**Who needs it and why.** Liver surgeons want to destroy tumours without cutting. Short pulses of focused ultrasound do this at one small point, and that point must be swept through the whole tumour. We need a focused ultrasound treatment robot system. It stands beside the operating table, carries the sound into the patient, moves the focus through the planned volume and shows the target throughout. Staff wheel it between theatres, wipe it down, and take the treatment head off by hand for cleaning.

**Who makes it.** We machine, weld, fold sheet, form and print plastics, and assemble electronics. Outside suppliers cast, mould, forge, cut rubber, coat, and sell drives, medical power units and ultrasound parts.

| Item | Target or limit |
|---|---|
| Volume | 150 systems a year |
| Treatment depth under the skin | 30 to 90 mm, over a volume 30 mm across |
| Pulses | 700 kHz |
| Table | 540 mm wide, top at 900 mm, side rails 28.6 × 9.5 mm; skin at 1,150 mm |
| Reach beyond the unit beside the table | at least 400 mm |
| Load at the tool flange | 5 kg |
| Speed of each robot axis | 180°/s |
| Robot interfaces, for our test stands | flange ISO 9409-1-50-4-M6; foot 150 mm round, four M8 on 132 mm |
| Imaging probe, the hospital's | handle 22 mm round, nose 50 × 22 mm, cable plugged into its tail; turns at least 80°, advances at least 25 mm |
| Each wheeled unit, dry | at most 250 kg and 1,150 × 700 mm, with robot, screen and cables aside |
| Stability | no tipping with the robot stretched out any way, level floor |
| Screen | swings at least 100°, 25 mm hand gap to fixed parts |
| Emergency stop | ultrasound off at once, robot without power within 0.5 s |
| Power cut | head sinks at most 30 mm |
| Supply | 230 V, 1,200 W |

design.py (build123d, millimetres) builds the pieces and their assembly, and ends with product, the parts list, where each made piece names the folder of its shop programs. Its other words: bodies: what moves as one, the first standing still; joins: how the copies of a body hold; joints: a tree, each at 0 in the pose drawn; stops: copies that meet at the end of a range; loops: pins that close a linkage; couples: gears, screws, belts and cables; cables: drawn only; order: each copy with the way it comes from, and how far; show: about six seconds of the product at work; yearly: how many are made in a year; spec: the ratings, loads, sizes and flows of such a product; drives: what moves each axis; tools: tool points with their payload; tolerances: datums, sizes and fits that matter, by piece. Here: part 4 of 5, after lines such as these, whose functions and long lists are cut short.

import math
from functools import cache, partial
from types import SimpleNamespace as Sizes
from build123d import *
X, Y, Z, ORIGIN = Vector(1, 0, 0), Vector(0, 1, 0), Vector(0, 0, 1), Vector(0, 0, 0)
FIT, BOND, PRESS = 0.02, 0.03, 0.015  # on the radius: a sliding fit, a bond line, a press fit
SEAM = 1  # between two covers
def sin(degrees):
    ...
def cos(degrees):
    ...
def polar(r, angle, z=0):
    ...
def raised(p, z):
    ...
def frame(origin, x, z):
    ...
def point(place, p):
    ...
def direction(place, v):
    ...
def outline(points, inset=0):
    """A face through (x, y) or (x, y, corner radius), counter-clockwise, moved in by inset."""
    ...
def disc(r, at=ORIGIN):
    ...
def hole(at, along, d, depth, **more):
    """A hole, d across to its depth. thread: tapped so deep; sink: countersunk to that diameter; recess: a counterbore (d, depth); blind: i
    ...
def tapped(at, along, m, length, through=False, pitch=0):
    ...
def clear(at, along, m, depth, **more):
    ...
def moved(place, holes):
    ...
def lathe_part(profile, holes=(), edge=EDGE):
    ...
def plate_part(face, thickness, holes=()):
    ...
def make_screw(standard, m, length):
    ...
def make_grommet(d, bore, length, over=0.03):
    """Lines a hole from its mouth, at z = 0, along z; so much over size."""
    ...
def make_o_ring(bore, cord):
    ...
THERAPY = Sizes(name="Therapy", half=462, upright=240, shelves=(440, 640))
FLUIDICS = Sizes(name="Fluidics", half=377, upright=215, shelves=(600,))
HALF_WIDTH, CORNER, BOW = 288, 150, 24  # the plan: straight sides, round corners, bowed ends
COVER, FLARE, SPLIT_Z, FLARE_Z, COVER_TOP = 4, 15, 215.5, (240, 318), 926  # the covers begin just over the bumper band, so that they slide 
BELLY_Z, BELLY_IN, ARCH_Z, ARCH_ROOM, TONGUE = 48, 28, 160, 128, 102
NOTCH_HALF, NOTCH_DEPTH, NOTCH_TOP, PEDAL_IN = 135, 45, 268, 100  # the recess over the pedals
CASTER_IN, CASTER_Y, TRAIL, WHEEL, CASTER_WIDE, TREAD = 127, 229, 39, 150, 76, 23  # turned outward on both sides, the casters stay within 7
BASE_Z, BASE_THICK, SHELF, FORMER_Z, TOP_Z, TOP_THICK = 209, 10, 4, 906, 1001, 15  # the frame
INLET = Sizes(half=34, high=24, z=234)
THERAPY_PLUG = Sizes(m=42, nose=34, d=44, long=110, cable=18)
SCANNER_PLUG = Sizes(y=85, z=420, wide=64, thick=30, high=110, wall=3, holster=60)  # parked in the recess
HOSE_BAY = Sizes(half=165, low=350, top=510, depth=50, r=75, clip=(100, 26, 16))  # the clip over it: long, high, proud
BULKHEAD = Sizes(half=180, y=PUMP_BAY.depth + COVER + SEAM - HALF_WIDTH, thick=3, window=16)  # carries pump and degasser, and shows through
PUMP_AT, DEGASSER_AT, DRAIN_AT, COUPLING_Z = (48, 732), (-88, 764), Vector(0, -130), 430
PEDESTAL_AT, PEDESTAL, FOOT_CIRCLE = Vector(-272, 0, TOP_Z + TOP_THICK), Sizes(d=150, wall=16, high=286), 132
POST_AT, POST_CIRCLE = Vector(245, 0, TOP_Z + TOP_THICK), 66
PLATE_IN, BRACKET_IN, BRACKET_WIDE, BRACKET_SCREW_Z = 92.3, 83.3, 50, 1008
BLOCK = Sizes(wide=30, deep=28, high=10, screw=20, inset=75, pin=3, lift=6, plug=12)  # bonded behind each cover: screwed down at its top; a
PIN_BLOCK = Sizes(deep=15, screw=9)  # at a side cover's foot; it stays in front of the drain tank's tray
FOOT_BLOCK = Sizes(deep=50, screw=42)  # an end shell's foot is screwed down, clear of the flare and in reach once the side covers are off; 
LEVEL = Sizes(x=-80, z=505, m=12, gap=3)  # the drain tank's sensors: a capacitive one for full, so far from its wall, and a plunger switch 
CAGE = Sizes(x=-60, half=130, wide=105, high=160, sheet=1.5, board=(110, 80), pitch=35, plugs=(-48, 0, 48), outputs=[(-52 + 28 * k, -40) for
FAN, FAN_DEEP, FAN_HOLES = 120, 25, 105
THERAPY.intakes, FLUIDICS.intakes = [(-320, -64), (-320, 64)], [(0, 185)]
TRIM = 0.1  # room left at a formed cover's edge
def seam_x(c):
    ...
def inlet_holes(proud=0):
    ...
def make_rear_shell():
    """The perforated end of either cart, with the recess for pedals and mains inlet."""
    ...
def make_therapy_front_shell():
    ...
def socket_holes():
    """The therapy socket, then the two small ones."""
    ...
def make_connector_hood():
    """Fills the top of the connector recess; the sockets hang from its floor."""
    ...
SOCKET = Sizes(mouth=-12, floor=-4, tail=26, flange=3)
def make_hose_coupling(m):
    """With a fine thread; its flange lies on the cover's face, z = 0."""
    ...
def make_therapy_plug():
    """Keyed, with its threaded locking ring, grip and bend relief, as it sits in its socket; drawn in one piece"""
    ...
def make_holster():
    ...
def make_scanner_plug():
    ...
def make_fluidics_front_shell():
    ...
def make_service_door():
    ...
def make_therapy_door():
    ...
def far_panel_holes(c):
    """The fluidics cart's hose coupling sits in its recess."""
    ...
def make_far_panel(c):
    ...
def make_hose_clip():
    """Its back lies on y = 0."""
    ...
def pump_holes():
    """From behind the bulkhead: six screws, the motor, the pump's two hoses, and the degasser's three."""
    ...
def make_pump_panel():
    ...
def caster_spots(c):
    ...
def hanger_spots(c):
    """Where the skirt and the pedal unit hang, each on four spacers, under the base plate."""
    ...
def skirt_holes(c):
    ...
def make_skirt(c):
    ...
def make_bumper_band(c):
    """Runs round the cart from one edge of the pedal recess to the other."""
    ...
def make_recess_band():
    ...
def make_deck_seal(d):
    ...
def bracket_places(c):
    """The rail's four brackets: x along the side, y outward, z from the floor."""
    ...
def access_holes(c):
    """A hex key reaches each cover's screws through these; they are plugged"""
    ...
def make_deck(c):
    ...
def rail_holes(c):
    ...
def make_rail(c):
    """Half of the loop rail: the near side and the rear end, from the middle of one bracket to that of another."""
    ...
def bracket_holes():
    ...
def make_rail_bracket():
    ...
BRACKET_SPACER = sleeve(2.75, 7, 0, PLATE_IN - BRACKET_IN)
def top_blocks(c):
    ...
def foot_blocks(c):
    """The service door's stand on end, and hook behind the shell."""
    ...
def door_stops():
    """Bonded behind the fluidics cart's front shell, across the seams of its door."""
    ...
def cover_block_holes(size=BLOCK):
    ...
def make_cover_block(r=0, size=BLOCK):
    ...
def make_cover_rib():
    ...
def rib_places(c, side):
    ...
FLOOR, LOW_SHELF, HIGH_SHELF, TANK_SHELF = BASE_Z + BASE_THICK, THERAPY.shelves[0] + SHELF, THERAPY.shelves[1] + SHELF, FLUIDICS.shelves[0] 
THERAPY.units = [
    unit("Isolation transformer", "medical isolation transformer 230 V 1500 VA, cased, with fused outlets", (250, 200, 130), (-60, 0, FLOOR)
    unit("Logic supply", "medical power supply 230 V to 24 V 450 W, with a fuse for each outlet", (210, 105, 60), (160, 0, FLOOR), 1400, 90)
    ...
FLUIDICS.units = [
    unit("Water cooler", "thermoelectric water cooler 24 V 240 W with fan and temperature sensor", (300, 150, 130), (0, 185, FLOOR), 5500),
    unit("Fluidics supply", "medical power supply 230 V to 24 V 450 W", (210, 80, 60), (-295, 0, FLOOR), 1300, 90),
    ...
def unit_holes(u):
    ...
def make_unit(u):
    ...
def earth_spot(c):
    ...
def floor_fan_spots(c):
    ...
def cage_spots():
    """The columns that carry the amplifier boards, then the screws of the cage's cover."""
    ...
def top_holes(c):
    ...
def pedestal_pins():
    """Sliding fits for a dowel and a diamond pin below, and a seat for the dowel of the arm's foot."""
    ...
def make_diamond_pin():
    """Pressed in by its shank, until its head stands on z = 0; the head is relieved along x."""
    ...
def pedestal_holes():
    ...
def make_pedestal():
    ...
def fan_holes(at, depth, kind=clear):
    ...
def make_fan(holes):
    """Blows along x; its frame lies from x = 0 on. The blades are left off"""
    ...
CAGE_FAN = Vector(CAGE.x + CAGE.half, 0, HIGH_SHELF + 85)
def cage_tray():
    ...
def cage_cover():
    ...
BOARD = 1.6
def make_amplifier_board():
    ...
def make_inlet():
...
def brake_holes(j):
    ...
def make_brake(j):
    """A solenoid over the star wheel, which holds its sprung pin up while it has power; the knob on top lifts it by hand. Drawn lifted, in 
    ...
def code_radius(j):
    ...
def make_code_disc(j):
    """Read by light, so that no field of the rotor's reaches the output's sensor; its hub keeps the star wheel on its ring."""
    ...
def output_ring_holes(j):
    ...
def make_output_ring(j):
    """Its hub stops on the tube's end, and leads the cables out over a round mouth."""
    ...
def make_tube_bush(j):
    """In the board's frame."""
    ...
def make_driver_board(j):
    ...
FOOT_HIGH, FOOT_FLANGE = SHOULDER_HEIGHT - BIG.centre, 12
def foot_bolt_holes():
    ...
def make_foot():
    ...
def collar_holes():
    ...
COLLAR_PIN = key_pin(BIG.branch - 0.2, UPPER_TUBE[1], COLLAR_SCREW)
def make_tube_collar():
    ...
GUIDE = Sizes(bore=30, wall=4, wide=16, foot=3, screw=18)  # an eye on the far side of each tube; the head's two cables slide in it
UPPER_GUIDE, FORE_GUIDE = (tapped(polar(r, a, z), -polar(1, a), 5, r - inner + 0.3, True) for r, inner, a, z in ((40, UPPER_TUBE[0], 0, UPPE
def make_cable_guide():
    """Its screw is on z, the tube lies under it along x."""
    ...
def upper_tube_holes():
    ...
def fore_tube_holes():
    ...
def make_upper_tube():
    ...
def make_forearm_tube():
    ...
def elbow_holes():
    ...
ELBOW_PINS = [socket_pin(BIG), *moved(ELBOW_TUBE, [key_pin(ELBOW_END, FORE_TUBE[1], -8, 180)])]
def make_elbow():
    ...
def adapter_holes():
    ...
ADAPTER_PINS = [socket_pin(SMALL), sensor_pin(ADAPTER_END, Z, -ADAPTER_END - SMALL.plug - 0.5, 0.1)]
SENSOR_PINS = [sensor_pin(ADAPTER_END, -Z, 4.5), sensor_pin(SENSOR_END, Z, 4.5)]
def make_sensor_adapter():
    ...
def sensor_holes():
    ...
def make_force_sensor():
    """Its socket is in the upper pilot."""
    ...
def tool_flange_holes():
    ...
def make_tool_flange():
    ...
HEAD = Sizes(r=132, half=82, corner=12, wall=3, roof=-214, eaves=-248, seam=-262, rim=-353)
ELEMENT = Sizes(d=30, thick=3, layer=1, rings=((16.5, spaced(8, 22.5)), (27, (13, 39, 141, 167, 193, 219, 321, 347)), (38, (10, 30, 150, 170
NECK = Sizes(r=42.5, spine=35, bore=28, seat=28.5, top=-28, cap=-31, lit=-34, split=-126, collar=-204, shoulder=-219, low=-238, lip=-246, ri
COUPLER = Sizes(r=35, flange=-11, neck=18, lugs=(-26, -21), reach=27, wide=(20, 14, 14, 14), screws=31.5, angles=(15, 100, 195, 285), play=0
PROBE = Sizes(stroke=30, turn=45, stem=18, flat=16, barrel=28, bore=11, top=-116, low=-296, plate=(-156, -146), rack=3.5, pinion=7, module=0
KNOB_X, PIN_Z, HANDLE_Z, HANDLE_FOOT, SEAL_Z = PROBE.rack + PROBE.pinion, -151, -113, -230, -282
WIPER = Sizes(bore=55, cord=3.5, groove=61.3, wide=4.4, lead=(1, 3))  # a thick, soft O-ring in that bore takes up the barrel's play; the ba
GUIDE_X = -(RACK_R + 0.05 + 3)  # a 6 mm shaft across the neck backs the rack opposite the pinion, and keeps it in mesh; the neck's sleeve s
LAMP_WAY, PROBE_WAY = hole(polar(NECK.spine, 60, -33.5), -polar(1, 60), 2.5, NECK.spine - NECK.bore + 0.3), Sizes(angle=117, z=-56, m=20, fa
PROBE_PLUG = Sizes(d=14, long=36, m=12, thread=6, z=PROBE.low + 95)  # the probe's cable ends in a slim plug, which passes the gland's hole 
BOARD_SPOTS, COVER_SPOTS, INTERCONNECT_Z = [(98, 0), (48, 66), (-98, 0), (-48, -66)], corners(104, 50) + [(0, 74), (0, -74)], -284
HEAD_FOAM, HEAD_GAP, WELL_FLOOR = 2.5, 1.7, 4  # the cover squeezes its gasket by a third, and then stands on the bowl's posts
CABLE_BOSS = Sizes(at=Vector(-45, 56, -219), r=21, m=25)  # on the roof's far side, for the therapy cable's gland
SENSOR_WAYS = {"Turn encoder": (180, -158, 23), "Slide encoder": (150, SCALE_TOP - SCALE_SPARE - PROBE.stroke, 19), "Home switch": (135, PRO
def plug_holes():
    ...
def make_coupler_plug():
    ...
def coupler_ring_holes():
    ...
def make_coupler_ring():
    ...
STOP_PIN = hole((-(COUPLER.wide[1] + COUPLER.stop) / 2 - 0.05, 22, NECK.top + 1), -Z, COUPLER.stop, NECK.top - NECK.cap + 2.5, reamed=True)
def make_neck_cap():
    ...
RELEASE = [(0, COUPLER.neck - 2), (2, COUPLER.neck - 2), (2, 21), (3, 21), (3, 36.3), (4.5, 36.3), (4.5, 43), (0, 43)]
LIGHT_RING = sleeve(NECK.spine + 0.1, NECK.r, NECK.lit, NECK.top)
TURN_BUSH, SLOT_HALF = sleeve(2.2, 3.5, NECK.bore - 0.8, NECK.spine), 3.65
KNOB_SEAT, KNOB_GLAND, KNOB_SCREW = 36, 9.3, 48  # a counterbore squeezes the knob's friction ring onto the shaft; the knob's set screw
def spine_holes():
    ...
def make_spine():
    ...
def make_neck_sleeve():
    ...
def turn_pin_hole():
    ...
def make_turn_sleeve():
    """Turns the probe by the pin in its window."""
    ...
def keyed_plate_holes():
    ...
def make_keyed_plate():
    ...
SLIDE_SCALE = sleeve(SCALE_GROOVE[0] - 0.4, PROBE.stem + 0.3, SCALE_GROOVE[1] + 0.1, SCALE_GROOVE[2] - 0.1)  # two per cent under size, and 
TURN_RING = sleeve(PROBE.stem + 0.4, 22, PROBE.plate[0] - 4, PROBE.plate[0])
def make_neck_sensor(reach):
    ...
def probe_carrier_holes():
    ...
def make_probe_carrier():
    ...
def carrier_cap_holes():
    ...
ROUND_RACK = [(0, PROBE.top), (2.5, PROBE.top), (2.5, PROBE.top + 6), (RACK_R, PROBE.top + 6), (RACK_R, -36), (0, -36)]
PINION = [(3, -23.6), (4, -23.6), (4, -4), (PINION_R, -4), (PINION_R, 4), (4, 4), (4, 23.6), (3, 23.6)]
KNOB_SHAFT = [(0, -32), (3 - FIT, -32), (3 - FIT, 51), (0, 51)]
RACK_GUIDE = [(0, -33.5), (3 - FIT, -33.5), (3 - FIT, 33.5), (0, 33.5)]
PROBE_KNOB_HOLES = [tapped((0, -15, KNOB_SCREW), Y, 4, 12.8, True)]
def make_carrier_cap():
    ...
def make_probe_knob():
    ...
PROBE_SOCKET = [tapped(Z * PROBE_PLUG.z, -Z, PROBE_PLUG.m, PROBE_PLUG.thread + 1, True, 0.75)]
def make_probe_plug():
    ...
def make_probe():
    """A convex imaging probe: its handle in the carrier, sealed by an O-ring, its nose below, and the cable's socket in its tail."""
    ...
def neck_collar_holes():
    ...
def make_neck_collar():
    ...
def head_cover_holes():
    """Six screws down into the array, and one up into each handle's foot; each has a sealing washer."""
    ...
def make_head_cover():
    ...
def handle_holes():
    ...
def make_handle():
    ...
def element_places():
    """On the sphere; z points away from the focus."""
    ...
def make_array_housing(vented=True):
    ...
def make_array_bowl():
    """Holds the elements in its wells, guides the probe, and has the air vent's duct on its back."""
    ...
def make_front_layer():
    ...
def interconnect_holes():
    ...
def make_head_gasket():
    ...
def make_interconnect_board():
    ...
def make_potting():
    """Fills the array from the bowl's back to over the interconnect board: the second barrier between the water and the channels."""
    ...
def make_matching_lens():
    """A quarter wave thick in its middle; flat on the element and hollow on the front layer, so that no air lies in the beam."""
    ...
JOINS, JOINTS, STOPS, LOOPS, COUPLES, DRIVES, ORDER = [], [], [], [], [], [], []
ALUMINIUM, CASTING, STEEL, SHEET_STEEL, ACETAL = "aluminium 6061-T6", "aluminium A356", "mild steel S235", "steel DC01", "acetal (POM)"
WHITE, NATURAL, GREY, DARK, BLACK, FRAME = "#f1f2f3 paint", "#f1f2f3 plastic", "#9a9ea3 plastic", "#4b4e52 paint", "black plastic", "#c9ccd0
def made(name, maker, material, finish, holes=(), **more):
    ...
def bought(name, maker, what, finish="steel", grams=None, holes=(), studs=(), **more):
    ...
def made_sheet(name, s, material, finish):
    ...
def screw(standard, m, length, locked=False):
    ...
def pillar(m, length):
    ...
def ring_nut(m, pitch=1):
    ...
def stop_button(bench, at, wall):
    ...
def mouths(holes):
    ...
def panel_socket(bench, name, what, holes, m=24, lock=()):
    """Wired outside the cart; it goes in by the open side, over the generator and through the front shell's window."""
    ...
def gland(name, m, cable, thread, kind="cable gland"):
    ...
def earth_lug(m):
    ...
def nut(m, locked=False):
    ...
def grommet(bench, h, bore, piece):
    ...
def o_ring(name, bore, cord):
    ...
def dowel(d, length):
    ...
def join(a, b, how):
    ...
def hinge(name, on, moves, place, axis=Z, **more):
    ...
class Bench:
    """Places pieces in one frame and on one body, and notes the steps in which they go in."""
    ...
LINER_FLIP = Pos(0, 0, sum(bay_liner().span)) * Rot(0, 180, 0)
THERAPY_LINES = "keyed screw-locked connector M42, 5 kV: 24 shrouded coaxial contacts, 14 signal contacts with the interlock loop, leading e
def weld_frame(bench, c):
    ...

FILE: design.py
def fit_running_gear(bench, c):
    down, what = Rot(180, 0, 0), "twin-wheel medical caster 150 mm with central lock, M16 stem, 150 kg"
    bench.fit(pillar(6, BASE_Z - ARCH_Z - COVER), [Pos(x, y, BASE_Z) * down for x, y in hanger_spots(c)], -Z, 20)
    skirt = bench.fit(made(f"{c.name} skirt", partial(make_skirt, c), "PC-ABS", WHITE), way=-Z, travel=60)
    bench.screws("ISO7380", 6, 12, skirt_holes(c)[4:8])
    pedals = bench.on(bench.at * Pos(c.half - PEDAL_IN, 0, ARCH_Z))
    pedals.fit(bought("Brake pedals", make_pedals, "central caster brake, two pedals with pull cables", BLACK, 1400), way=-Z, travel=20)
    pedals.screws("ISO7380", 6, 20, pedal_holes())
    for k, (x, y) in enumerate(caster_spots(c)):
        name, at = f"{c.name.lower()} caster {k + 1}", bench.at * Pos(x, y)
        fork, wheels, axle = bench.on(at, name), bench.on(at, name + " wheels"), Pos(TRAIL, 0, WHEEL / 2) * Rot(90, 0, 0)
        parts = [bench.place(bought("Caster stem", make_caster_stem, what, "steel", 300, studs=[(16, 2, Z * (FLOOR + 18), Z * (FLOOR - 15))]), Pos(x, y)),
                 fork.place(bought("Guarded caster fork" if x < 0 else "Caster fork", partial(make_caster_fork, x < 0), what, BLACK, 650)),
                 wheels.place(bought("Caster wheels", make_caster_wheels, what, "black rubber", 750), axle)]
        parts += [wheels.place(bought("Wheel disc", partial(lathe_part, WHEEL_DISC, edge=0), what, "#e8e9ea plastic", 35), axle * flip * Pos(0, 0, CASTER_WIDE / 2 - 2)) for flip in (Location(), down)]
        bench.step(parts, -Z, 80)
        hinge(name + " swivel", bench.body, fork.body, at * Pos(0, 0, 140))
        hinge(name + " roll", fork.body, wheels.body, at * axle)
        bench.fit(nut(16, True), Pos(x, y, FLOOR), [Z * 25, Y * y])
    return skirt


def fit_units(bench, c):
    for u in c.units:
        x, y = u.place.position.X, u.place.position.Y
        way = X * math.copysign(1, x) if y == 0 and abs(x) > 150 else Y * (1 if y > 0 else -1)
        bench.fit(bought(u.name, partial(make_unit, u), u.what, "#b9bdc2 paint", u.grams), u.place, [Z * BLOCK.lift, way * 450])
        bench.screws("ISO4762", 4, 12 if u.z == FLOOR else 8, moved(u.place, unit_holes(u)), [Z * (u.size[2] + 15), way * 450])
    bench.fit(earth_lug(6), Pos(earth_spot(c)), Z, 20)
    bench.fit(bought("Earth stud", partial(make_screw, "ISO4762", 6, 10), "ISO4762 M6x10"), Pos(earth_spot(c) + Z * 1.5), [Z * 25, X * 200])


def bond_blocks(bench, cover, places, name="Cover block"):
    shapes = {"Cover block": (), "Pin block": (0, PIN_BLOCK), "Corner block": (CORNER - COVER,), "Foot block": (CORNER + FLARE - COVER, FOOT_BLOCK)}
    piece = made(name, partial(make_cover_block, *shapes[name]), "ABS", "white plastic")
    for place in places:
        bench.fit(piece, place, direction(place, -Y), 20, cover, "glue")


def hang_cover(bench, c, side, name, extra=None, at=Location(), **more):
    """A cover with its blocks bonded in, screwed to the former. A side cover has ribs, and is set down on its pins; an end shell slides in, and is screwed to the base plate too."""
    cover, way, end = bench.aside(), {"near": -Y, "far": Y, "rear": X}.get(side, -X), side in ("front", "rear")
    copy = cover.fit(name, at)
    bond_blocks(cover, copy, top_blocks(c)[side], "Corner block" if end else "Cover block")
    bond_blocks(cover, copy, foot_blocks(c)[side], "Foot block" if end else "Cover block" if side == "door" else "Pin block")
    if side in ("near", "far"):
        cover.fit(made("Cover rib", make_cover_rib, "ABS", "white plastic"), rib_places(c, side), -way, 30, copy, "glue")
    if extra:
        extra(cover, copy)
    bench.take(cover, copy.lower(), [way * 250] if end else [Z * BLOCK.lift * (2 if side == "door" else 1), way * 250], **more)
    bench.screws("ISO4762", 4, 14, [h for place in top_blocks(c)[side] for h in moved(place, cover_block_holes())])
    for place in foot_blocks(c)[side] * end:
        (h,) = moved(place, cover_block_holes(FOOT_BLOCK))
        bench.screws("ISO4762", 4, 20, [h], [Z * 50, X * (math.copysign(seam_x(c) - 10, h.at.X) - h.at.X), Y * h.at.Y])


def fit_inlet(c, cover, shell):
    at = Pos(c.half - THERAPY.half, 0)
    cover.fit(bought("Mains inlet", make_inlet, "IEC 60320 C20 inlet 230 V with filter and 10 A two-pole breaker", BLACK, 180), Pos(c.half - NOTCH_DEPTH, 0, INLET.z), X, 60)
    cover.screws("ISO7380", 3, 10, moved(at, inlet_holes(proud=2)))
    cover.fit(nut(3), [Location(Plane(h.at + h.along * COVER, z_dir=h.along)) for h in moved(at, inlet_holes())], -X, 10)


def fit_hood(cover, shell):
    cover.fit(made("Connector hood", make_connector_hood, "PC-ABS", WHITE), way=-X, travel=80, to=shell, by="glue")
    cover.fit(made("Holster", make_holster, "PA12", WHITE), way=-X, travel=80, to=shell, by="glue")


def fit_sockets(bench):
    panel_socket(bench, "Therapy socket", THERAPY_LINES + ", panel socket for rear mounting", socket_holes()[:1], THERAPY_PLUG.m, [tapped(Z * SOCKET.mouth, Z, THERAPY_PLUG.nose, 8, True, 1)])
    panel_socket(bench, "Panel socket", "keyed push-pull panel socket M24 for rear mounting, for the scanner's video and the service link", socket_holes()[1:])


def fit_pump(bench):
    y = BULKHEAD.y
    bench.fit(bought("Peristaltic pump", make_pump, "peristaltic pump 24 V 60 W, 4 l/min, with gear motor", "white plastic", 2100, pump_threads(slice(4), PUMP_AT)), Pos(PUMP_AT[0], y, PUMP_AT[1]), -Y, 200)
    bench.fit(bought("Degasser", make_degasser, "hollow-fibre membrane degasser", "white plastic", 450, pump_threads(slice(4, 6), DEGASSER_AT)), Pos(DEGASSER_AT[0], y, DEGASSER_AT[1]), -Y)
    bench.locked("ISO7380", 4, 12, pump_holes()[:6])


def level_holes():
    return bay_liner().holes + moved(LINER_FLIP, bay_liner().holes)


def fit_level_sensors(bench):
    kinds = (("Level sensor", "capacitive level sensor 24 V, M12 barrel, reaches 15 mm through a tank's wall", LEVEL.gap, 0), ("Tank switch", "sealed plunger limit switch 24 V, M12 barrel, ball tip, 2 N, trips at 1.5 mm of its 7 mm travel; pressed in by 4", 0.05, 5))
    for (name, what, gap, plunger), h in zip(kinds, level_holes()):
        reach = level_reach(h.at.Z, gap)
        bench.fit(bought(name, partial(make_level_sensor, reach, plunger), what, "steel", 25, studs=[(LEVEL.m, 1, ORIGIN, Z * (reach - plunger))]), mouths([h])[0], Y, 40)
    bench.fit(ring_nut(LEVEL.m), [place * Pos(0, 0, bay_liner().thickness) for place in mouths(level_holes())], -Y, 40)


def fit_coupling(cover, panel):
    m, (mouth,) = 24, mouths(far_panel_holes(FLUIDICS))
    cover.fit(bought("Hose coupling", partial(make_hose_coupling, m), "quick hose coupling M24 with shut-off valve, for the basin", "steel", 58, studs=[(m, 1, ORIGIN, Z * SOCKET.tail)]), mouth, Y, 40)
    cover.fit(ring_nut(m), mouth * Pos(0, 0, COVER), -Y, 30)
    cover.fit(bought("Hose clip", make_hose_clip, "self-adhesive hook strip for 10 mm hose", "white plastic", 18, material="ABS"), Pos(0, HALF_WIDTH, HOSE_BAY.top + 10), Y, 20, panel, "glue")


def close_cart(bench, c, skirt):
    hang = partial(hang_cover, bench, c)
    hang("rear", made("Rear shell", make_rear_shell, "PC-ABS", WHITE), partial(fit_inlet, c), Pos(c.half - THERAPY.half, 0))
    if c is THERAPY:
        hang("front", made("Therapy front shell", make_therapy_front_shell, "PC-ABS", WHITE), fit_hood)
        fit_sockets(bench)
        hang("near", made("Therapy door", make_therapy_door, "PC-ABS", WHITE), turn={"at": Vector(0, -HALF_WIDTH - FLARE, SPLIT_Z + SEAM / 2), "axis": X, "angle": 3})
    else:
        hang("front", made("Fluidics front shell", make_fluidics_front_shell, "PC-ABS", WHITE), partial(bond_blocks, places=door_stops(), name="Corner block"))
        hang("door", made("Service door", make_service_door, "PC-ABS", WHITE))
        hang("near", made("Pump panel", make_pump_panel, "PC-ABS", WHITE))
    hang("far", made(f"{c.name} far panel", partial(make_far_panel, c), "PC-ABS", WHITE), fit_coupling if c is FLUIDICS else None)
    bench.fit(made(f"{c.name} bumper band", partial(make_bumper_band, c), "rubber EPDM", "#6a6d72 rubber"), to=skirt, by="glue", in_place="wound")
    bench.fit(made("Recess band", make_recess_band, "rubber EPDM", "#6a6d72 rubber"), Location(Plane.YZ.offset(c.half - NOTCH_DEPTH - 2 * TRIM)), X, 80, skirt, "glue")
    colour = "#55585c" if c is THERAPY else "#f1f2f3"
    deck = bench.fit(made(f"{c.name} deck", partial(make_deck, c), "PC-ABS", colour + " paint"), travel=420)
    plug = bought(f"{c.name} deck plug", partial(make_grommet, BLOCK.plug, 0, COVER), "blind grommet for a 12 mm hole", colour + " rubber", 0.7, material="rubber EPDM")
    for h in access_holes(c):
        bench.fit(plug, Location(Plane(h.at, z_dir=h.along)), -h.along, 10, deck, "press")
    for name, at, d in (("Pedestal seal", PEDESTAL_AT, PEDESTAL.d), ("Post seal", POST_AT, PIVOT.d)) * (c is THERAPY):
        bench.fit(made(name, partial(make_deck_seal, d), "rubber EPDM", colour + " rubber"), Pos(at.X, at.Y), to=deck, by="glue", in_place="opened")
    for place in bracket_places(c):
        side = bench.on(bench.at * place)
        side.fit(bought("Bracket spacer", partial(lathe_part, BRACKET_SPACER), "spacer sleeve 14 x 5.5 x 9, stainless", "steel", 9), [Pos(x, -PLATE_IN, BRACKET_SCREW_Z) * Rot(-90, 0, 0) for x in (-12, 12)], Y, 20)
        side.fit(made("Rail bracket", make_rail_bracket, "aluminium 6063-T6", "aluminium"), way=Y, travel=20)
        side.locked("ISO4762", 5, 60, bracket_holes()[:2])
    for turn in (0, 180):
        bench.fit(made(f"{c.name} rail", partial(make_rail, c), "aluminium 6063-T6", "aluminium", rail_holes(c)), Rot(0, 0, turn), Z, 30)
    for place in bracket_places(c):
        bench.on(bench.at * place).locked("ISO10642", 5, 12, bracket_holes()[2:], [Z * -20, Y * 80])


def fit_intake_fans(bench):
    fan = bought("Intake fan", partial(make_fan, fan_holes(ORIGIN, FAN_DEEP)), "fan 120 x 25, 24 V 3 W, 150 m3/h", BLACK, 160)
    bench.fit(fan, [Pos(x, y, FLOOR) * Rot(0, -90, 0) for x, y in THERAPY.intakes], -X, 220)
    bench.screws("ISO4762", 4, 35, [clear(p + Z * FAN_DEEP, -Z, 4, FAN_DEEP) for p in floor_fan_spots(THERAPY)], [Z * 40, X * -250], True)


def fit_generator(bench):
    cage = bench.aside()
    cage.fit(made_sheet("Generator tray", cage_tray(), "aluminium 5052-H32", "aluminium"))
    inserts = fan_holes(ORIGIN, 12, tapped)
    cage.fit(bought("Generator fan", partial(make_fan, inserts), "fan 120 x 25, 24 V 3 W, with threaded inserts", BLACK, 160, inserts), Pos(CAGE_FAN), X, 30)
    cage.screws("ISO7380", 4, 10, cage_tray().holes[4:])
    bench.take(cage, "generator tray", -Y, 350)
    z = HIGH_SHELF + CAGE.sheet
    for length in (LOW_PILLAR, CAGE.pitch, CAGE.pitch, CAGE.pitch):
        bench.fit(pillar(3, length), [Pos(x, y, z) for x, y in cage_spots()[0]], Z, 40)
        bench.fit(made("Amplifier board", make_amplifier_board, "FR4", "#1b4f9c plastic"), Pos(CAGE.x, 0, z + length), [Z * 3, -Y * 350])
        z += length + BOARD
    bench.screws("ISO4762", 3, 8, [clear((x, y, z), -Z, 3, BOARD) for x, y in cage_spots()[0]], [Z * 45])
    bench.fit(made_sheet("Generator cover", cage_cover(), "aluminium 5052-H32", "aluminium"), way=[Z * 0.5, -X * 450])
    bench.screws("ISO7380", 4, 6, cage_cover().holes)

CART = Bench(Location(), "cart", ORDER)
weld_frame(CART, THERAPY)
THERAPY_SKIRT = fit_running_gear(CART, THERAPY)
ROUND_PIN, DIAMOND_PIN = top_holes(THERAPY)[16:]
CART.pins([ROUND_PIN], 24, "Therapy top plate-1", 11)
CART.fit(bought("Diamond pin", make_diamond_pin, "diamond locating pin, head 8 x 11, press-fit shank 6 x 13, hardened", "steel", 6), frame(DIAMOND_PIN.at, ROUND_PIN.at - DIAMOND_PIN.at, Z), Z, 20, "Therapy top plate-1", "press")
CART.fit(made("Pedestal", make_pedestal, ALUMINIUM, "aluminium", pedestal_holes()), Pos(PEDESTAL_AT), travel=20)
CART.on(Pos(PEDESTAL_AT)).pins(pedestal_pins()[2:], 20, "Pedestal-1", 8)
made("Pivot post", make_pivot_post, ALUMINIUM, "aluminium", post_holes())
POST = CART.fit("Pivot post", Pos(POST_AT), travel=20)
CART.locked("ISO4762", 8, 30, top_holes(THERAPY)[8:16])
fit_intake_fans(CART)
fit_generator(CART)
fit_units(CART, THERAPY)
close_cart(CART, THERAPY, THERAPY_SKIRT)


# ------------------------------------------------------------------ console
def close_pivot(bench, post, fit_arm):
    """Stop pin, two friction washers with the swing arm between them, the disc spring that presses them, and the cap."""
    washer = made("Friction washer", make_friction_washer, ACETAL, BLACK)
    pin = bench.fit(dowel(PIVOT.pin, 40), Pos(PIVOT.pin_r, 0, PIVOT.high - 12.5), Z, 20, post, "press")
    first = bench.fit(washer, Pos(0, 0, PIVOT.high), Z, 40)
    fit_arm()
    bench.fit(washer, Pos(0, 0, PIVOT.high + PIVOT.washer + SWING_THICK), Z, 10)
    cap, s = bench.on(bench.at * Pos(0, 0, post_profile()[-1][1])), DISC_SPRING
    cap.fit(bought("Disc spring", make_disc_spring, f"bearing preload disc spring {s.outside} x {s.bore} x {s.thick}, free height {s.free}, 230 N at {s.fitted}", "blackened steel", 18, material="spring steel", flexible=True), travel=10)
    copy = cap.fit(made("Pivot cap", make_pivot_cap, ALUMINIUM, "aluminium"), travel=10)
    cap.locked("ISO10642", 5, 16, pivot_cap_holes())
    if post == POST:
        seal = bought("Cable seal", make_cable_seal, f"split sealing insert for a {PIVOT.bore} mm hole, for one cable of 7 mm and two of 3", "black rubber", 3, material="rubber EPDM")
        cap.fit(seal, frame(Z * PIVOT.cap, X, -Z), Z, 16, copy, "press")
    else:
        grommet(cap, hole(Z * PIVOT.cap, -Z, PIVOT.bore, PIVOT.cap), 20, copy)
    return pin, first


def build_console():
    swing = CART.aside(Pos(POST_AT.X, POST_AT.Y, SWING_Z) * Rot(0, 0, SWING_ANGLE), "swing arm")
    foot = swing.on(Pos(SWIVEL_AT) * Rot(0, 0, SCREEN_YAW) * Rot(180, 0, 0), "console")
    arm = swing.aside()
    link = arm.fit(made("Swing arm", make_swing_arm, ALUMINIUM, "aluminium"))
    bush = bought("Pivot bush", partial(lathe_part, PIVOT_BUSH), f"polymer plain bearing {PIVOT.spigot} x {PIVOT.bush} x {SWING_THICK}, dry running", "#4b4e52 plastic", 14, material=ACETAL)
    arm.fit(bush, [Pos(centre) for centre, _, _ in stop_slots()], Z, 30, link, "press")
    swivel = close_pivot(foot, foot.fit("Pivot post"), partial(swing.take, arm, "bushed arm", -Z, 40))
    sweep_pin = close_pivot(CART.on(Pos(POST_AT)), POST, partial(CART.take, swing, "swing arm", Z, 40))
    for name, on, moves, at, limits, (pin, washer) in (("console swing", "cart", "swing arm", POST_AT + Z * 80, SWING_RANGE, sweep_pin), ("console swivel", "swing arm", "console", SWIVEL_AT - Z * 80, SWIVEL_RANGE, swivel)):
        hinge(name, on, moves, Pos(at), range=limits, holds_by=[washer, link])
        STOPS.extend({"joint": name, "at": end, "between": [pin, link]} for end in limits)
    fixed = CART.on(CONSOLE, "console")
    bracket = fixed.fit(made_sheet("Screen bracket", screen_bracket(), STEEL, WHITE), travel=20)
    grommet(fixed, hole((0, SWIVEL_Y, SWIVEL_AT.Z - SCREEN_AT.Z + 5), -Z, PIVOT.bore, PIVOT.cap), 20, bracket)
    fixed.locked("ISO4762", 8, 20, screen_bracket().holes[4:])
    strip = fixed.aside(CONSOLE * STRIP_AT)
    plate = strip.fit(made("Control plate", make_strip_plate, ALUMINIUM, "#4a525b paint", strip_plate_holes()))
    for name, m, low, spots in (("Clinch standoff", 4, STRIP.floor - STRIP.thick, strip_screw_spots()), ("Board standoff", 3, CONTROL.z, board_screw_spots())):
        standoff = bought(name, partial(make_standoff, m, low), f"blind self-clinching standoff M{m} x {-low}", "steel", m + 1, standoff_holes(m, low))
        strip.fit(standoff, [Pos(x, y) for x, y in spots], Z, 25, plate, "press")  # the plate flows under its hexagon head, which is drawn as a tight seat
    strip.fit(bought("Panel encoder", make_panel_encoder, "rotary encoder with push switch 5 V, M7 bush, 6 mm knurled shaft", "steel", 8, studs=[(7, 0.75, ORIGIN, Z * 4)]), [Pos(x, y, -STRIP.plate) for x, y in KNOBS_AT], -Z, 20)
    for k, (x, y) in enumerate(KNOBS_AT):
        strip.fit(made("Knob", make_knob, ALUMINIUM, "aluminium"), Pos(x, y, 1), Z, 20, f"Panel encoder-{k + 1}", "press")
    strip.fit(bought("Steering knob", make_steering_knob, "six-axis steering knob 5 V with serial output, M16 bush", "#55585c plastic", 120, studs=[(16, 1, ORIGIN, -Z * 12)]), Pos(*STEER_AT), Z, 20)
    stop_button(strip, STOP_AT, STRIP.plate)
    strip.fit(bought("Touch pad", partial(make_inset_control, outline(PAD)), "touch pad module 5 V with I2C", "#59626c plastic", 30), way=-Z, travel=10, to=plate, by="glue")
    strip.fit(bought("Power key", partial(make_inset_control, key_outline()), "lit membrane key 5 V", "white plastic", 5), way=-Z, travel=10, to=plate, by="glue")
    board = strip.on(strip.at * Pos(raised(CONTROL.at, CONTROL.z - BOARD)))
    board.fit(made("Control board", make_control_board, "FR4", "#1f6b3a plastic"), way=-Z, travel=20)
    board.screws("ISO7380", 3, 6, control_holes())
    tray = strip.aside()
    tray.fit(made("Control tray", make_strip_tray, "ABS", "#d9dcdf paint"))
    tray.take(strip, "controls", Z, 30)
    tray.on(CONSOLE).fit(made_sheet("Strip arm", strip_arm(), STEEL, WHITE), [Pos(x, 0) for x in (-STRIP.arm, STRIP.arm)], direction(STRIP_AT, -Z), 20)
    tray.screws("ISO7380", 4, 16, [clear((x, y, -STRIP.thick - STRIP.arm_thick), Z, 4, STRIP.arm_thick) for x, y in strip_screw_spots()])
    screen = fixed.aside()
    shell = screen.fit(made("Screen shell", make_screen_shell, "PC-ABS", "#d9dcdf paint"))
    screen.fit(bought("Touch monitor", make_monitor, "open-frame medical touch monitor 24 V 70 W, VESA 200 x 100", "#14181d plastic", 8500, monitor_holes()), way=-Y, travel=50)
    screen.fit(made("Bezel", make_bezel, "aluminium 5052-H32", WHITE), Location(Plane.XZ.offset(-SCREEN.face)), -Y, 10, shell, "glue")
    screen.take(tray, "control strip", [Y * 0.5, -Z * 150])
    screen.screws("ISO7380", 6, 20, screen_holes(SCREEN.deep + STRIP.arm_thick, STRIP.arm_thick, screen_screw_spots()[1]))
    fixed.take(screen, "screen", -Y, 100)
    fixed.screws("ISO7380", 6, 20, screen_bracket().holes[:4])


# ------------------------------------------------------------------ arm
def build_joint(j, name, at, out, housing_body, output_body, flange="output flange", stretch=0):
    """One joint module, built on the bench; its lid is closed last."""
    n, rotor_body = j.name, name + " rotor"
    gear, (gear_g, motor_g, rotor_g) = f"strain wave gear SHG-{j.size}-100-2SH, size {j.size}, ratio {RATIO}, with crossed roller bearing", j.grams
    motor = f"frameless brushless motor {2 * j.stator} x {j.z_stator[1] - j.z_stator[0]}, 48 V, 0.14 N m/A, {j.amps} A peak"
    bearing = [bought(f"{n} bearing {side} ring", partial(make_bearing_ring, j, side == "outer"), f"BEARING {j.bearing[0]}") for side in ("outer", "inner")]
    module = Bench(at, housing_body)
    housing = module.fit(made(f"{n} joint housing", partial(make_housing, j), CASTING, DARK, housing_holes(j)))
    module.pins(moved(socket_frame(j), [socket_pin(j)]), j.key, housing)

    def fit_bearing(bench, z):
        rings = [bench.place(bearing[0], Pos(0, 0, z)), bench.on(body=rotor_body).place(bearing[1], Pos(0, 0, z))]
        bench.step(rings, Z, 70)
        return rings

    def fit_seal(bench, name, shaft, seat, width, z, holder):
        seal = bought(f"{n} {name}", partial(make_lip_seal, shaft, seat, width), f"rotary lip seal {2 * shaft:g} x {2 * seat:g} x {width}, FKM, springless, for grease", "#5a3a2a rubber", round(0.02 * seat * width, 1), material="rubber FKM")
        bench.fit(seal, Pos(0, 0, z), -Z, 40, holder, "press")

    drive = module.aside()
    turning = drive.on(body=rotor_body)
    carrier = drive.fit(made(f"{n} motor carrier", partial(make_motor_carrier, j), ALUMINIUM, "aluminium"))
    seated, front = fit_bearing(drive, j.z_bearing)
    join(seated, carrier, "press")
    stator = drive.fit(bought(f"{n} stator", partial(make_stator, j), motor, "copper", motor_g), to=carrier, by="glue")
    spindle = turning.aside()
    shaft = spindle.fit(made(f"{n} rotor shaft", partial(make_rotor_shaft, j), "alloy steel 42CrMo4", "steel"))
    rotor = spindle.fit(bought(f"{n} rotor", partial(make_rotor, j), motor, "blackened steel", rotor_g), to=shaft, by="glue")
    drive.take(spindle, name + " shaft")
    fit_seal(drive, "shaft seal", j.shaft, *j.seal, j.z_carrier - j.seal[1], carrier)
    _, rear = fit_bearing(drive, j.z_cap)
    s, outside = j.spring, 2 * (j.bearing[1] - WAVE.play)
    what = f"nested wave spring {outside:g} x {outside - 2 * s.wide:g}, {s.turns} turns of {s.thick} mm stainless strip, {WAVE.waves} waves, free height {s.free}, {s.newtons} N at {WAVE.fitted}"
    drive.fit(bought(f"{n} wave spring", partial(make_wave_spring, j), what, "steel", round(0.023 * outside * s.wide * s.thick * s.turns, 1), material="stainless spring steel 301", flexible=True), Pos(0, 0, spring_seat(j)), Z, 30)
    end = drive.aside()
    cap = end.fit(made(f"{n} bearing cap", partial(make_bearing_cap, j), ALUMINIUM, "aluminium", cap_holes(j)))
    grommet(end, lead_hole(j), round(j.way - 1.8, 1), cap)
    drive.take(end, name + " cap")
    join([front, rear], shaft, "press")
    drive.locked("ISO10642", 3, 8, carrier_holes(j)[j.count:])
    slip = turning.fit(bought(f"{n} slip ring", partial(make_slip_ring, j), f"flanged tolerance ring {2 * j.shaft - 1:g} x {STAR}, spring steel, a torque limiter that slips at {j.slip} N m", "steel", 1), travel=20, to=shaft, by="press")
    turning.fit(made(f"{n} star wheel", partial(make_star_wheel, j), "steel C45", "blackened steel"), Pos(0, 0, cap_top(j) + STAR_Z), Z, 20, slip, "press")
    turning.fit(bought(f"{n} code disc", partial(make_code_disc, j), f"reflective encoder disc {2 * code_radius(j):.0f} mm with index, on an aluminium hub", "aluminium", round(0.2 * j.star)), travel=20, to=shaft, by="press")
    drive.fit(bought(f"{n} brake", partial(make_brake, j), f"pin brake, spring applied, {j.pin} mm pin, shielded solenoid 48 V 2 W with hand release", "steel", round(0.14 * j.coil**2)), travel=30)
    drive.locked("ISO4762", 3, 8, brake_holes(j))
    module.take(drive, name + " motor", -Z)

    output = module.on(out, output_body)
    parts = [module.on(body=rotor_body).place(bought(f"{n} wave generator", partial(make_wave_generator, j), gear, "steel", round(0.18 * gear_g))),
             module.place(bought(f"{n} flexspline", partial(make_flexspline, j), gear, "steel", round(0.12 * gear_g))),
             module.place(bought(f"{n} outer race", partial(make_outer_race, j), gear, "steel", round(0.38 * gear_g))),
             output.place(bought(f"{n} inner race", partial(make_inner_race, j), gear, "steel", round(0.19 * gear_g), inner_race_holes(j))),
             output.place(bought(f"{n} circular spline", partial(make_circular_spline, j), gear, "steel", round(0.13 * gear_g)))]
    module.step(parts, -Z, 60)
    join(parts[0], shaft, "press")
    fit_seal(module.on(body=rotor_body), "tube seal", j.tube[1], j.shaft - 0.5, TUBE_SEAL, j.z_spline + 1.2, parts[0])
    module.locked("ISO4762", j.m, j.lengths[0], gear_holes(j, j.fixed, j.z_race, j.z_seat))
    hub = output.aside()
    plate = hub.fit(made(f"{n} {flange}", partial(make_output_flange, j, stretch), "aluminium 7075-T6", DARK if stretch else "aluminium", output_holes(j, stretch)))
    hub.fit(made(f"{n} cable tube", partial(make_cable_tube, j), "stainless steel 304", "steel"), travel=20, to=plate, by="press")
    hub.fit(made(f"{n} wear ring", partial(make_wear_ring, j), "PTFE", "white plastic"), way=Z if stretch else -Z, travel=130)
    output.take(hub, name + " flange", -Z)
    output.locked("ISO4762", j.m, j.lengths[1] + web(stretch), output_holes(j, stretch)[:j.count])

    module.fit(pillar(3, LOW_PILLAR), [Pos(p) for p in pillar_spots(j, cap_top(j))], Z, 30)
    servo = module.aside(at * Pos(0, 0, board_z(j)))
    board = servo.fit(made(f"{n} driver board", partial(make_driver_board, j), "FR4", "#1f6b3a plastic"))
    servo.fit(bought(f"{n} tube bush", partial(make_tube_bush, j), f"flanged polymer plain bearing {2 * j.tube[1]} x {2 * j.tube[1] + 3} x 3", "#d8c98a plastic", 0.5, material=ACETAL), travel=10, to=board, by="press")
    module.take(servo, name + " board", Z, 40)
    reading = output.on(at)
    reading.fit(bought(f"{n} output encoder ring", partial(make_output_ring, j), f"absolute magnetic encoder ring {2 * j.tube[1] + 12} mm on a hub", "blackened steel", 2 * j.tube[1], output_ring_holes(j)), travel=30)
    reading.locked("ISO4026", 3, 6, output_ring_holes(j))
    module.fit(pillar(3, HIGH_PILLAR), [Pos(p) for p in pillar_spots(j, board_z(j) + BOARD)], Z, 30)
    module.fit(made(f"{n} lid gasket", partial(make_lid_gasket, j), "foam", "black rubber"), Location(rim_plane(j)), Z, 70)
    module.fit(made(f"{n} lid", partial(make_lid, j), "PC-ABS", GREY), travel=70)
    module.screws("ISO4762", 3, 8, lid_holes(j))

    carried = name in ("base", "shoulder")  # in these two the housing moves, and the output stands on the link before
    limit = 160 if name == "elbow" else 360
    middle = FOREARM_ANGLE - SHOULDER_ANGLE if name == "elbow" else 0
    hinge(name, *((output_body, housing_body) if carried else (housing_body, output_body)), at * Pos(0, 0, j.z_race), range=[-limit - middle, limit - middle])
    hinge(rotor_body, housing_body, rotor_body, at * Pos(0, 0, j.z_stator[0]))
    COUPLES.append({"follows": rotor_body, "drive": name, "ratio": -RATIO if carried else RATIO, "between": [parts[0], parts[1 if carried else 4]], "unit": True})
    DRIVES.append({"joint": name, "by": [stator, rotor], "rated": j.rated, "peak": j.peak, "speed": SPEED, "brake": True})  # rated: what the gear bears without a rest
    return module


def close_socket(j, at, body):
    """The screws round a socket, and the flat ring that covers them."""
    bench = CART.on(at, body)
    bench.locked("ISO10642", j.m, j.lengths[2], socket_screws(j))
    bench.fit(made(f"{j.name} seal band", partial(make_seal_band, j), "rubber NBR", "#2b2d30 rubber"), in_place="opened")


UPPER_WAY, FORE_WAY = (Vector(-cos(a), 0, sin(a)) for a in (SHOULDER_ANGLE, FOREARM_ANGLE))
FOOT_AT = frame(PEDESTAL_AT + Z * (PEDESTAL.high + FOOT_HIGH), Y, Z)
BASE = FOOT_AT
SHOULDER_SOCKET = BASE * socket_frame(BIG)
SHOULDER = frame(SHOULDER_SOCKET.position, UPPER_WAY, Y)
ELBOW = frame(SHOULDER.position + UPPER_WAY * UPPER_ARM, -UPPER_WAY, Y)
ELBOW_OUT = frame(ELBOW.position, FORE_WAY, Y)
WRIST_1 = frame(ELBOW.position + FORE_WAY * FOREARM + Y * (SMALL.centre - ELBOW_OFFSET), -FORE_WAY, -Y)
WRIST_2 = frame(WRIST_1.position + Y * (WRIST_STRETCH + SMALL.reach) - X * SMALL.centre, -Y, X)
WRIST_3 = frame(WRIST_2.position - X * SMALL.reach - Z * SMALL.centre, X, Z)
TOOL = WRIST_3 * Pos(0, 0, -SMALL.reach)
FRAMES = {"base": (BIG, BASE, "shoulder", "cart"), "shoulder": (BIG, SHOULDER, "upper arm", "shoulder"), "elbow": (BIG, ELBOW, "upper arm", "forearm"),
          "wrist 1": (SMALL, WRIST_1, "forearm", "wrist 1 link"), "wrist 2": (SMALL, WRIST_2, "wrist 1 link", "wrist 2 link"), "wrist 3": (SMALL, WRIST_3, "wrist 2 link", "tool")}


def add_joint(name, out, way, **more):
    j, at, housing_body, output_body = FRAMES[name]
    CART.on(at).take(build_joint(j, name, at, out, housing_body, output_body, **more), name + " joint", way, 40)


UPPER_GUIDE_AT = SHOULDER * socket_frame(BIG) * Pos(0, 0, COLLAR - TUBE_SEAT) * frame(UPPER_GUIDE.at, Z, -UPPER_GUIDE.along)
FORE_GUIDE_AT = WRIST_1 * socket_frame(SMALL) * frame(FORE_GUIDE.at, Z, -FORE_GUIDE.along)


def fit_guide(link, at):
    bench = link.on(at)
    bench.fit(bought("Cable guide", make_cable_guide, f"split cable guide, {GUIDE.bore} mm eye, with a saddle foot", BLACK, 12), travel=10)
    bench.locked("ISO7380", 5, 8, [clear(Z * GUIDE.foot, -Z, 5, GUIDE.foot)])


def build_arm():
    foot = CART.on(FOOT_AT)
    foot.pins([socket_pin(BIG)], BIG.key, foot.fit(made("Arm foot", make_foot, ALUMINIUM, "#e4e5e7 paint"), travel=20))
    foot.locked("ISO4762", 8, 30, foot_bolt_holes())
    add_joint("base", FOOT_AT, Z)
    close_socket(BIG, FOOT_AT, "cart")
    add_joint("shoulder", SHOULDER_SOCKET, Z)
    close_socket(BIG, SHOULDER_SOCKET, "shoulder")
    low, high = SHOULDER * socket_frame(BIG), ELBOW * socket_frame(BIG)
    link = Bench(low, "upper arm")
    link.fit(made("Upper arm tube", make_upper_tube, ALUMINIUM, "aluminium", upper_tube_holes()), Pos(0, 0, COLLAR - TUBE_SEAT))
    for end in (link.on(low), link.on(high)):
        end.pins([COLLAR_PIN], 20, end.fit(made("Tube collar", make_tube_collar, ALUMINIUM, "#74787c paint", collar_holes()), way=-Z, travel=30))
        end.locked("ISO10642", 4, 20, collar_holes()[BIG.count:])
    fit_guide(link, UPPER_GUIDE_AT)
    CART.on(low).take(link, "upper arm link", Z, 30)
    close_socket(BIG, low, "upper arm")
    add_joint("elbow", ELBOW_OUT, -X)
    close_socket(BIG, high, "upper arm")
    link, socket = Bench(ELBOW_OUT, "forearm"), WRIST_1 * socket_frame(SMALL)
    elbow = link.fit(made("Elbow", make_elbow, CASTING, DARK))
    link.pins(ELBOW_PINS[:1], BIG.key, elbow)
    link.pins(ELBOW_PINS[1:], 14, elbow)
    link.on(socket).fit(made("Forearm tube", make_forearm_tube, ALUMINIUM, "aluminium", fore_tube_holes()), way=-Z, travel=30)
    link.locked("ISO10642", 4, 14, elbow_holes()[BIG.count:])
    fit_guide(link, FORE_GUIDE_AT)
    CART.on(ELBOW_OUT).take(link, "forearm link", -Z, 30)
    close_socket(BIG, ELBOW_OUT, "forearm")
    second, third = WRIST_2 * socket_frame(SMALL), WRIST_3 * socket_frame(SMALL)
    add_joint("wrist 1", second * Pos(0, 0, WRIST_STRETCH), -X, flange="long flange", stretch=WRIST_STRETCH)
    close_socket(SMALL, socket, "forearm")
    add_joint("wrist 2", third, -X)
    close_socket(SMALL, second, "wrist 1 link")
    add_joint("wrist 3", WRIST_3, -X)
    close_socket(SMALL, third, "wrist 2 link")
    tool = Bench(WRIST_3, "tool")
    sensor = tool.fit(bought("Force sensor", make_force_sensor, "six-axis force and torque sensor 9 to 60 V 2 W with RS-485, 63 mm, 200 N and 30 N m", "aluminium", 160, sensor_holes()))
    tool.pins(SENSOR_PINS, 8, sensor, 4)
    adapter = tool.fit(made("Sensor adapter", make_sensor_adapter, ALUMINIUM, "aluminium"), travel=10)
    tool.pins(ADAPTER_PINS[:1], SMALL.key, adapter)
    grommet(tool, SENSOR_WAY, 10, adapter)
    tool.locked("ISO4762", 4, 12, adapter_holes()[SMALL.count:])
    tool.fit(made("Tool flange", make_tool_flange, "aluminium 7075-T6", "aluminium", tool_flange_holes()), way=-Z, travel=10)
    tool.locked("ISO4762", 4, 14, tool_flange_holes()[:4])
    CART.on(WRIST_3).take(tool, "tool flange", -Z, 20)
    close_socket(SMALL, WRIST_3, "tool")
    flange = CART.on(TOOL, "tool")
    flange.fit(dowel(6, 12), Pos(ISO_9409.circle / 2, 0, -5), -Z, 20, "Tool flange-1", "press")
    flange.fit(made("Coupler plug", make_coupler_plug, "aluminium 7075-T6", "aluminium"), way=-Z, travel=15)
    flange.locked("ISO4762", 6, 12, plug_holes()[:4])


# ------------------------------------------------------------------ head
def along_radius(angle, z):
    return Location(Plane(Z * z, x_dir=Z, z_dir=polar(1, angle)))


HEAD_EARTH = Pos(neck_collar_holes()[1].at - Z * 0.75) * Rot(0, 0, 195)

def build_head():
    arm, rack_set = CART.on(TOOL, "tool"), "rack set, module 0.5: round rack 8 mm with ring teeth all round, and pinion of 28 teeth"
    head = arm.aside()
    sleeve_, slide, knob = (head.on(body=name) for name in ("probe sleeve", "probe", "probe knob"))
    spine = head.fit(made("Neck spine", make_spine, ALUMINIUM, "aluminium", spine_holes()))
    for name, (angle, z, reach) in SENSOR_WAYS.items():
        what = {"Turn encoder": "absolute magnetic encoder head 5 V with SSI, M5 barrel", "Slide encoder": "incremental magnetic encoder head 5 V, M5 barrel", "Home switch": "inductive home switch 24 V, M5 barrel, reaches 1.5 mm on steel"}[name]
        head.fit(bought(name, partial(make_neck_sensor, reach), what, "steel", 1.2, studs=[(5, 0.8, Z * (NECK.bore - 1), Z * (NECK.spine - 0.5))]), along_radius(angle, z), polar(1, angle), 20)
    keyed = sleeve_.aside()
    plate = keyed.fit(made("Keyed plate", make_keyed_plate, ALUMINIUM, "aluminium", keyed_plate_holes()))
    keyed.fit(bought("Turn encoder ring", partial(lathe_part, TURN_RING), "absolute magnetic encoder ring 44 mm, two tracks", "blackened steel", 10), way=-Z, travel=10, to=plate, by="glue")
    head.take(keyed, "keyed plate", Z, 150)
    pin = sleeve_.fit(bought("Turn bush", partial(lathe_part, TURN_BUSH, edge=0), "spacer sleeve 7 x 4.4 x 7.8, stainless", "steel", 1.4), along_radius(270, PIN_Z), -Y, 20)
    soft = bought("Sleeve friction ring", partial(make_o_ring, 67, 2), "O-ring 67 x 2, EPDM 50 Shore A, greased", "black rubber", 0.8, material="rubber EPDM")
    ring = head.fit(soft, Pos(0, 0, NECK.ring), in_place="opened")
    grip = sleeve_.fit(made("Turn sleeve", make_turn_sleeve, ACETAL, NATURAL), way=-Z)
    sleeve_.locked("ISO4762", 4, 20, [turn_pin_hole()])
    head.fit(o_ring("Collar seal", 67, 2), Pos(0, 0, NECK.seal), in_place="opened")
    cover = head.aside()
    lid = cover.fit(made("Neck collar", make_neck_collar, ALUMINIUM, "aluminium"))
    cover.fit(made("Head cover", make_head_cover, "PC-ABS", NATURAL), travel=70, to=lid, by="glue")
    cover.fit(gland("Therapy cable gland", CABLE_BOSS.m, THERAPY_PLUG.cable, 9), Pos(CABLE_BOSS.at), Z, 15)
    cover.fit(ring_nut(CABLE_BOSS.m, 1.5), Pos(CABLE_BOSS.at - Z * (HEAD.wall + 4)), -Z, 40)
    head.take(cover, "head cover", -Z, 50)
    head.fit(earth_lug(3), HEAD_EARTH, -Z, 10)
    first, earthed, *others = neck_collar_holes()[:4]
    head.locked("ISO4762", 3, 14, [first, *moved(Pos(0, 0, -0.75), [earthed]), *others])
    carrier = slide.aside()
    stem = carrier.fit(made("Probe carrier", make_probe_carrier, ACETAL, "white plastic", probe_carrier_holes()))
    carrier.fit(bought("Slide scale", partial(lathe_part, SLIDE_SCALE, edge=0), "magnetic rubber scale sleeve 36 mm, ring poles", "black rubber", 18, material="rubber NBR"), in_place="opened")
    probe = carrier.aside()
    probe.fit(bought("Imaging probe", make_probe, "convex array probe for the ultrasound scanner, 1 to 6 MHz, with a micro-coaxial socket in its tail", "#e6e7e9 plastic", 160, PROBE_SOCKET))
    lock = [(PROBE_PLUG.m, 0.75, ORIGIN, Z * -PROBE_PLUG.thread)]
    probe.fit(bought("Probe plug", make_probe_plug, "keyed screw-locked micro-coaxial plug, 14 mm, on the probe's cable", "steel", 20, studs=lock), Pos(0, 0, PROBE_PLUG.z), Z, 10)
    probe.fit(o_ring("Probe seal", 18, 2), Pos(0, 0, PROBE.seal_z), in_place="opened")
    carrier.take(probe, "probe", -Z, 140)
    carrier.fit(screw("ISO4026", 3, 6), along_radius(270, PROBE.screw_z) * Pos(0, 0, PROBE.bore + 6), -Y, 20)
    head.take(carrier, "probe carrier", -Z, 160)
    top = slide.aside()
    cap = top.fit(made("Carrier cap", make_carrier_cap, "free-cutting steel 11SMnPb30", "zinc steel", carrier_cap_holes()))
    rack = top.fit(bought("Round rack", partial(lathe_part, ROUND_RACK), rack_set, "steel", 28, studs=[(5, 0.8, Z * PROBE.top, Z * (PROBE.top + 6))]), travel=10)  # its stud takes thread lock
    head.take(top, "rack", Z, 100)
    slide.screws("ISO4762", 3, 12, carrier_cap_holes()[:3])
    head.fit(bought("Rack guide", partial(lathe_part, RACK_GUIDE, edge=1), "hardened and ground shaft 6 f7 x 67, stainless, ends chamfered 1 mm", "steel", 15), Pos(GUIDE_X, 0, PROBE.knob_z) * Rot(90, 0, 0), -Y, 75)
    head.fit(made("Neck sleeve", make_neck_sleeve, ACETAL, NATURAL), travel=110)
    for turn in (0, 180):
        side = head.on(TOOL * Rot(0, 0, turn))
        side.fit(made("Handle", make_handle, "PA12", "#dfe1e4 paint"), way=X, travel=70)
        side.locked("ISO4762", 4, 30, handle_holes()[:1])
    head.sealed(25, head_cover_holes()[6:])
    shaft = Pos(KNOB_X, 0, PROBE.knob_z) * Rot(90, 0, 0)
    pinion = knob.fit(bought("Pinion", partial(lathe_part, PINION), rack_set, "brass", 14), shaft, Z, 60)
    drag = head.fit(o_ring("Knob friction ring", 5.5, 2), shaft * Pos(0, 0, KNOB_SEAT + 1.2), -Y, 10)
    axle = knob.fit(bought("Knob shaft", partial(lathe_part, KNOB_SHAFT), "ground shaft 6 f7 x 83, stainless", "steel", 19), shaft, -Y, 90, pinion, "glue")
    knob.fit(made("Probe knob", make_probe_knob, ALUMINIUM, WHITE, PROBE_KNOB_HOLES), shaft, -Y, 20)
    knob.fit(screw("ISO4026", 4, 10, True), shaft * along_radius(270, KNOB_SCREW) * Pos(0, 0, 13 - FIT), -Z, 14)
    head.fit(gland("Probe cable gland", PROBE_WAY.m, PROBE.cable, 11, "split cable gland"), along_radius(PROBE_WAY.angle, PROBE_WAY.z) * Pos(0, 0, NECK.r - PROBE_WAY.deep), polar(1, PROBE_WAY.angle), 20)
    crown = head.aside()
    crown.pins([STOP_PIN], 10, crown.fit(made("Neck cap", make_neck_cap, ALUMINIUM, "aluminium")), 4.5)
    crown.fit(o_ring("Coupler preload ring", 15, 2.5), Pos(0, 0, (NECK.top + COUPLER.lugs[0]) / 2), Z, 10)
    head.take(crown, "neck cap", Z, 10)
    head.fit(bought("Light ring", partial(lathe_part, LIGHT_RING), "LED light ring 24 V 1 W, 85 mm", "#bfe9f2 plastic", 14), travel=15)
    head.fit(made("Coupler ring", make_coupler_ring, "aluminium 7075-T6", "aluminium", coupler_ring_holes()), travel=10)
    head.locked("ISO4762", 3, 20, coupler_ring_holes()[:4])

    array = head.aside()
    housing = array.fit(made("Array housing", make_array_housing, "PC-ABS", NATURAL))
    shell = array.fit(made("Array bowl", make_array_bowl, "resin", "white plastic"), travel=100, to=housing, by="glue")
    lenses = []
    for place in element_places():
        inward = direction(place, -Z)
        element = array.fit(bought("Piezo element", partial(plate_part, disc(ELEMENT.d / 2), ELEMENT.thick), "piezo composite disc 30 mm, 700 kHz, 0.9 nF, with 5 kV leads", "#b9a27a plastic", 11), place * Pos(0, 0, ELEMENT.layer), inward, 12, shell, "glue")
        lenses.append(array.fit(made("Matching lens", make_matching_lens, "PS", "white plastic"), place, inward, 12, element, "glue"))
    array.fit(made("Front layer", make_front_layer, "resin", "#3a3b40 plastic"), way=-Z, travel=70, to=[shell, *lenses], by="glue")
    wiper = bought("Probe wiper ring", partial(make_o_ring, WIPER.bore, WIPER.cord), f"O-ring {WIPER.bore} x {WIPER.cord}, EPDM 50 Shore A, greased", "black rubber", 2, material="rubber EPDM")
    array.fit(wiper, Pos(0, 0, SEAL_Z), in_place="opened")
    array.fit(made("Interconnect board", make_interconnect_board, "FR4", "#1f6b3a plastic"), Pos(0, 0, INTERCONNECT_Z), Z, 30)
    array.screws("TAPPING", 2.9, 9.5, moved(Pos(0, 0, INTERCONNECT_Z), interconnect_holes()))
    array.fit(bought("Array potting", make_potting, "two-part syntactic potting compound, 0.55 g/cm3, 15 kV/mm, cast under vacuum", "#d8cfb4 plastic", 620), to=[shell, housing], by="glue", in_place="poured")
    array.fit(made("Head gasket", make_head_gasket, "foam", "#c9cbce rubber"), Pos(0, 0, HEAD.seam - HEAD_GAP), Z, 10, housing, "glue")  # closed-cell, self-adhesive
    head.take(array, "array", -Z, 70)
    head.sealed(16, head_cover_holes()[:6], [Z * 40])
    arm.take(head, "treatment head", [Z * -20, Y * 86, Z * 110, Y * 400], turn={"at": TOOL.position, "axis": Z, "angle": 45})
    arm.fit(bought("Release button", partial(lathe_part, RELEASE, edge=0.3), "index plunger M6 with release button", "steel", 9, studs=[(6, 1, Z * 21, Z * 36.3)]), along_radius(270, -16), -Y, 30)
    CART.fit(bought("Therapy plug", make_therapy_plug, THERAPY_LINES + ", plug on the head's cable", "#3c3f44 plastic", 260, studs=[(THERAPY_PLUG.nose, 1, Z * -12, Z * -5)]), mouths(socket_holes())[0], -socket_holes()[0].along, 20)
    CART.fit(bought("Scanner plug", make_scanner_plug, "the imaging probe's plug, for the ultrasound scanner", "#d9dcdf plastic", 300), way=[Z * (SCANNER_PLUG.holster + 5), -X * 100], to="Holster-1", by="rests")

    hinge("probe turn", "tool", "probe sleeve", TOOL * Pos(0, 0, PIN_Z), range=[-PROBE.turn, PROBE.turn], holds_by=[ring, grip])
    JOINTS.append({"name": "probe slide", "type": "slide", "on": "probe sleeve", "moves": "probe", "at": point(TOOL, Z * PIN_Z), "axis": -Z, "range": [0, PROBE.stroke]})
    turns = math.degrees(PROBE.stroke / PROBE.pinion)
    hinge("probe knob", "tool", "probe knob", TOOL * shaft, range=[0, turns], holds_by=[drag, axle])
    COUPLES.append({"follows": "probe slide", "drive": "probe knob", "ratio": PROBE.stroke / turns, "between": [rack, pinion], "unit": True})
    STOPS.extend([{"joint": "probe turn", "at": end, "between": [pin, spine]} for end in (-PROBE.turn, PROBE.turn)])
    STOPS.extend([{"joint": "probe slide", "at": 0, "between": [stem, lid]}, {"joint": "probe slide", "at": PROBE.stroke, "between": [cap, plate]}])


# ------------------------------------------------------------------ basin and fluidics cart
BASIN_AT = Pos(TOOL.position.X, TOOL.position.Y)
FLUIDICS_AT = Pos(691, 1582) * Rot(0, 0, -17.5)


def build_table():
    bench, what = CART.aside(), "mobile operating table with side rails, casters locked"
    parts = [bench.place(bought("Table base", make_table_base, what, WHITE, 95000)), bench.place(bought("Table top", make_table_top, what, "#2a2b2e plastic", 60000))]
    parts += [bench.place(bought("Table wheel", make_table_wheel, what, "black rubber", 900), Pos(TABLE.x + s * TABLE.track, y)) for s in (-1, 1) for y in TABLE.wheels]
    parts += [bench.place(bought("Side rail", make_side_rail, what, "steel", 2200), at) for at in (Location(), Pos(2 * TABLE.x, 400) * Rot(0, 0, 180))]
    parts += [bench.place(bought("Table wheel cover", make_table_wheel_cover, what, WHITE, 60), Pos(TABLE.x + s * TABLE.track, TABLE.wheels[0])) for s in (-1, 1)]
    parts += [bench.place(bought("Table trim", make_table_trim, what, "#2a2b2e plastic", 100)), bench.place(bought("Table knob", make_table_knob, what, BLACK, 20), Pos(TABLE.x + 105, TABLE.column - 200, 535) * Rot(90, 0, 0))]
    CART.step(parts, -X, 700)


def build_support():
    """A bought arm with two lockable hinges; its post turns and its clamp slides before they are tightened."""
    s, what = SUPPORT, "support arm with basin ring and two self-locking hinges, 30 kg"
    post = Vector(s.x, s.y, s.top)
    reach = raised(BASIN_AT.position, s.top) - post
    angle, length = math.degrees(math.atan2(reach.Y, reach.X)), reach.length - s.wrist
    root = Pos(post) * Rot(0, 0, angle)
    wrist = root * Pos(length, 0) * Rot(0, 0, 180)
    clamp = CART.fit(bought("Rail clamp", make_rail_clamp, "slide-on clamp for a 1 1/8 x 3/8 inch surgical rail and a 25 mm post", "steel", 1200), way=Y, travel=290, to="Side rail-1", by="clamp")
    parts = [CART.place(bought("Support post", make_support_post, what, "steel", 1900), root),
             CART.on(body="support boom").place(bought("Support boom", partial(make_support_boom, length), what, "steel", 900), root),
             CART.on(body="basin").place(bought("Support ring", partial(make_support_ring, angle + 180), what, "steel", 1500), wrist)]
    CART.step(parts, Z, 70)
    join(parts[0], clamp, "clamp")
    for name, on, moves, place, limits, pair in (("basin lift", "cart", "support boom", root, s.lift, parts[:2]), ("basin tilt", "support boom", "basin", wrist, s.tilt, parts[1:])):
        hinge(name, on, moves, place, Y, range=limits, holds_by=pair)
        STOPS.extend({"joint": name, "at": end, "between": pair} for end in limits)
    return parts[2]


def build_basin():
    ring, bench, what = build_support(), CART.aside(BASIN_AT, "basin"), "over-centre toggle latch with stirrup hook and keeper, stainless, 300 N"
    lower = bench.fit(made("Lower basin frame", partial(make_basin_frame, False), "PETG", "clear"), to=ring, by="rests")
    membrane = bench.fit(made("Membrane", make_membrane, "TPE", "clear"), travel=100, to=lower, by="rests")
    seal = bench.fit(made("Basin seal", make_basin_seal, "foam", "#e06a62 rubber"), travel=10, to=membrane, by="rests")  # the latches then draw all three together
    upper = bench.fit(made("Upper basin frame", partial(make_basin_frame, True), "PETG", "clear"), travel=10, to=seal, by="glue")
    for k, angle in enumerate(BASIN.latches, 1):
        name, hook, at = f"basin latch {k}", f"basin latch {k} hook", Rot(0, 0, angle) * LATCH_AT
        base, keeper = bench.place(bought("Latch base", make_latch_base, what, "steel", 22), at), bench.place(bought("Latch keeper", make_latch_keeper, what, "steel", 18), at)
        lever, stirrup = bench.on(body=name).place(bought("Latch lever", make_latch_lever, what, "steel", 18), at), bench.on(body=hook).place(bought("Latch hook", make_latch_hook, what, "steel", 10), at)
        bench.step([base, lever, stirrup, keeper], polar(1, angle), 40)
        join(base, upper, "glue")
        join(keeper, lower, "glue")
        at = BASIN_AT * at
        hinge(name, "basin", name, at, -Y, range=[0, LATCH.swing], holds_by=[base, lever])
        hinge(hook, name, hook, at * Pos(LATCH_CRANK), -Y)
        LOOPS.append({"between": ["basin", hook], "at": point(at, LATCH_BAR), "axis": direction(at, Y), "type": "slot", "along": direction(at, Z)})
        STOPS.extend({"joint": name, "at": end, "between": [base, lever]} for end in (0, LATCH.swing))
    CART.take(bench, "basin", Z, 80)
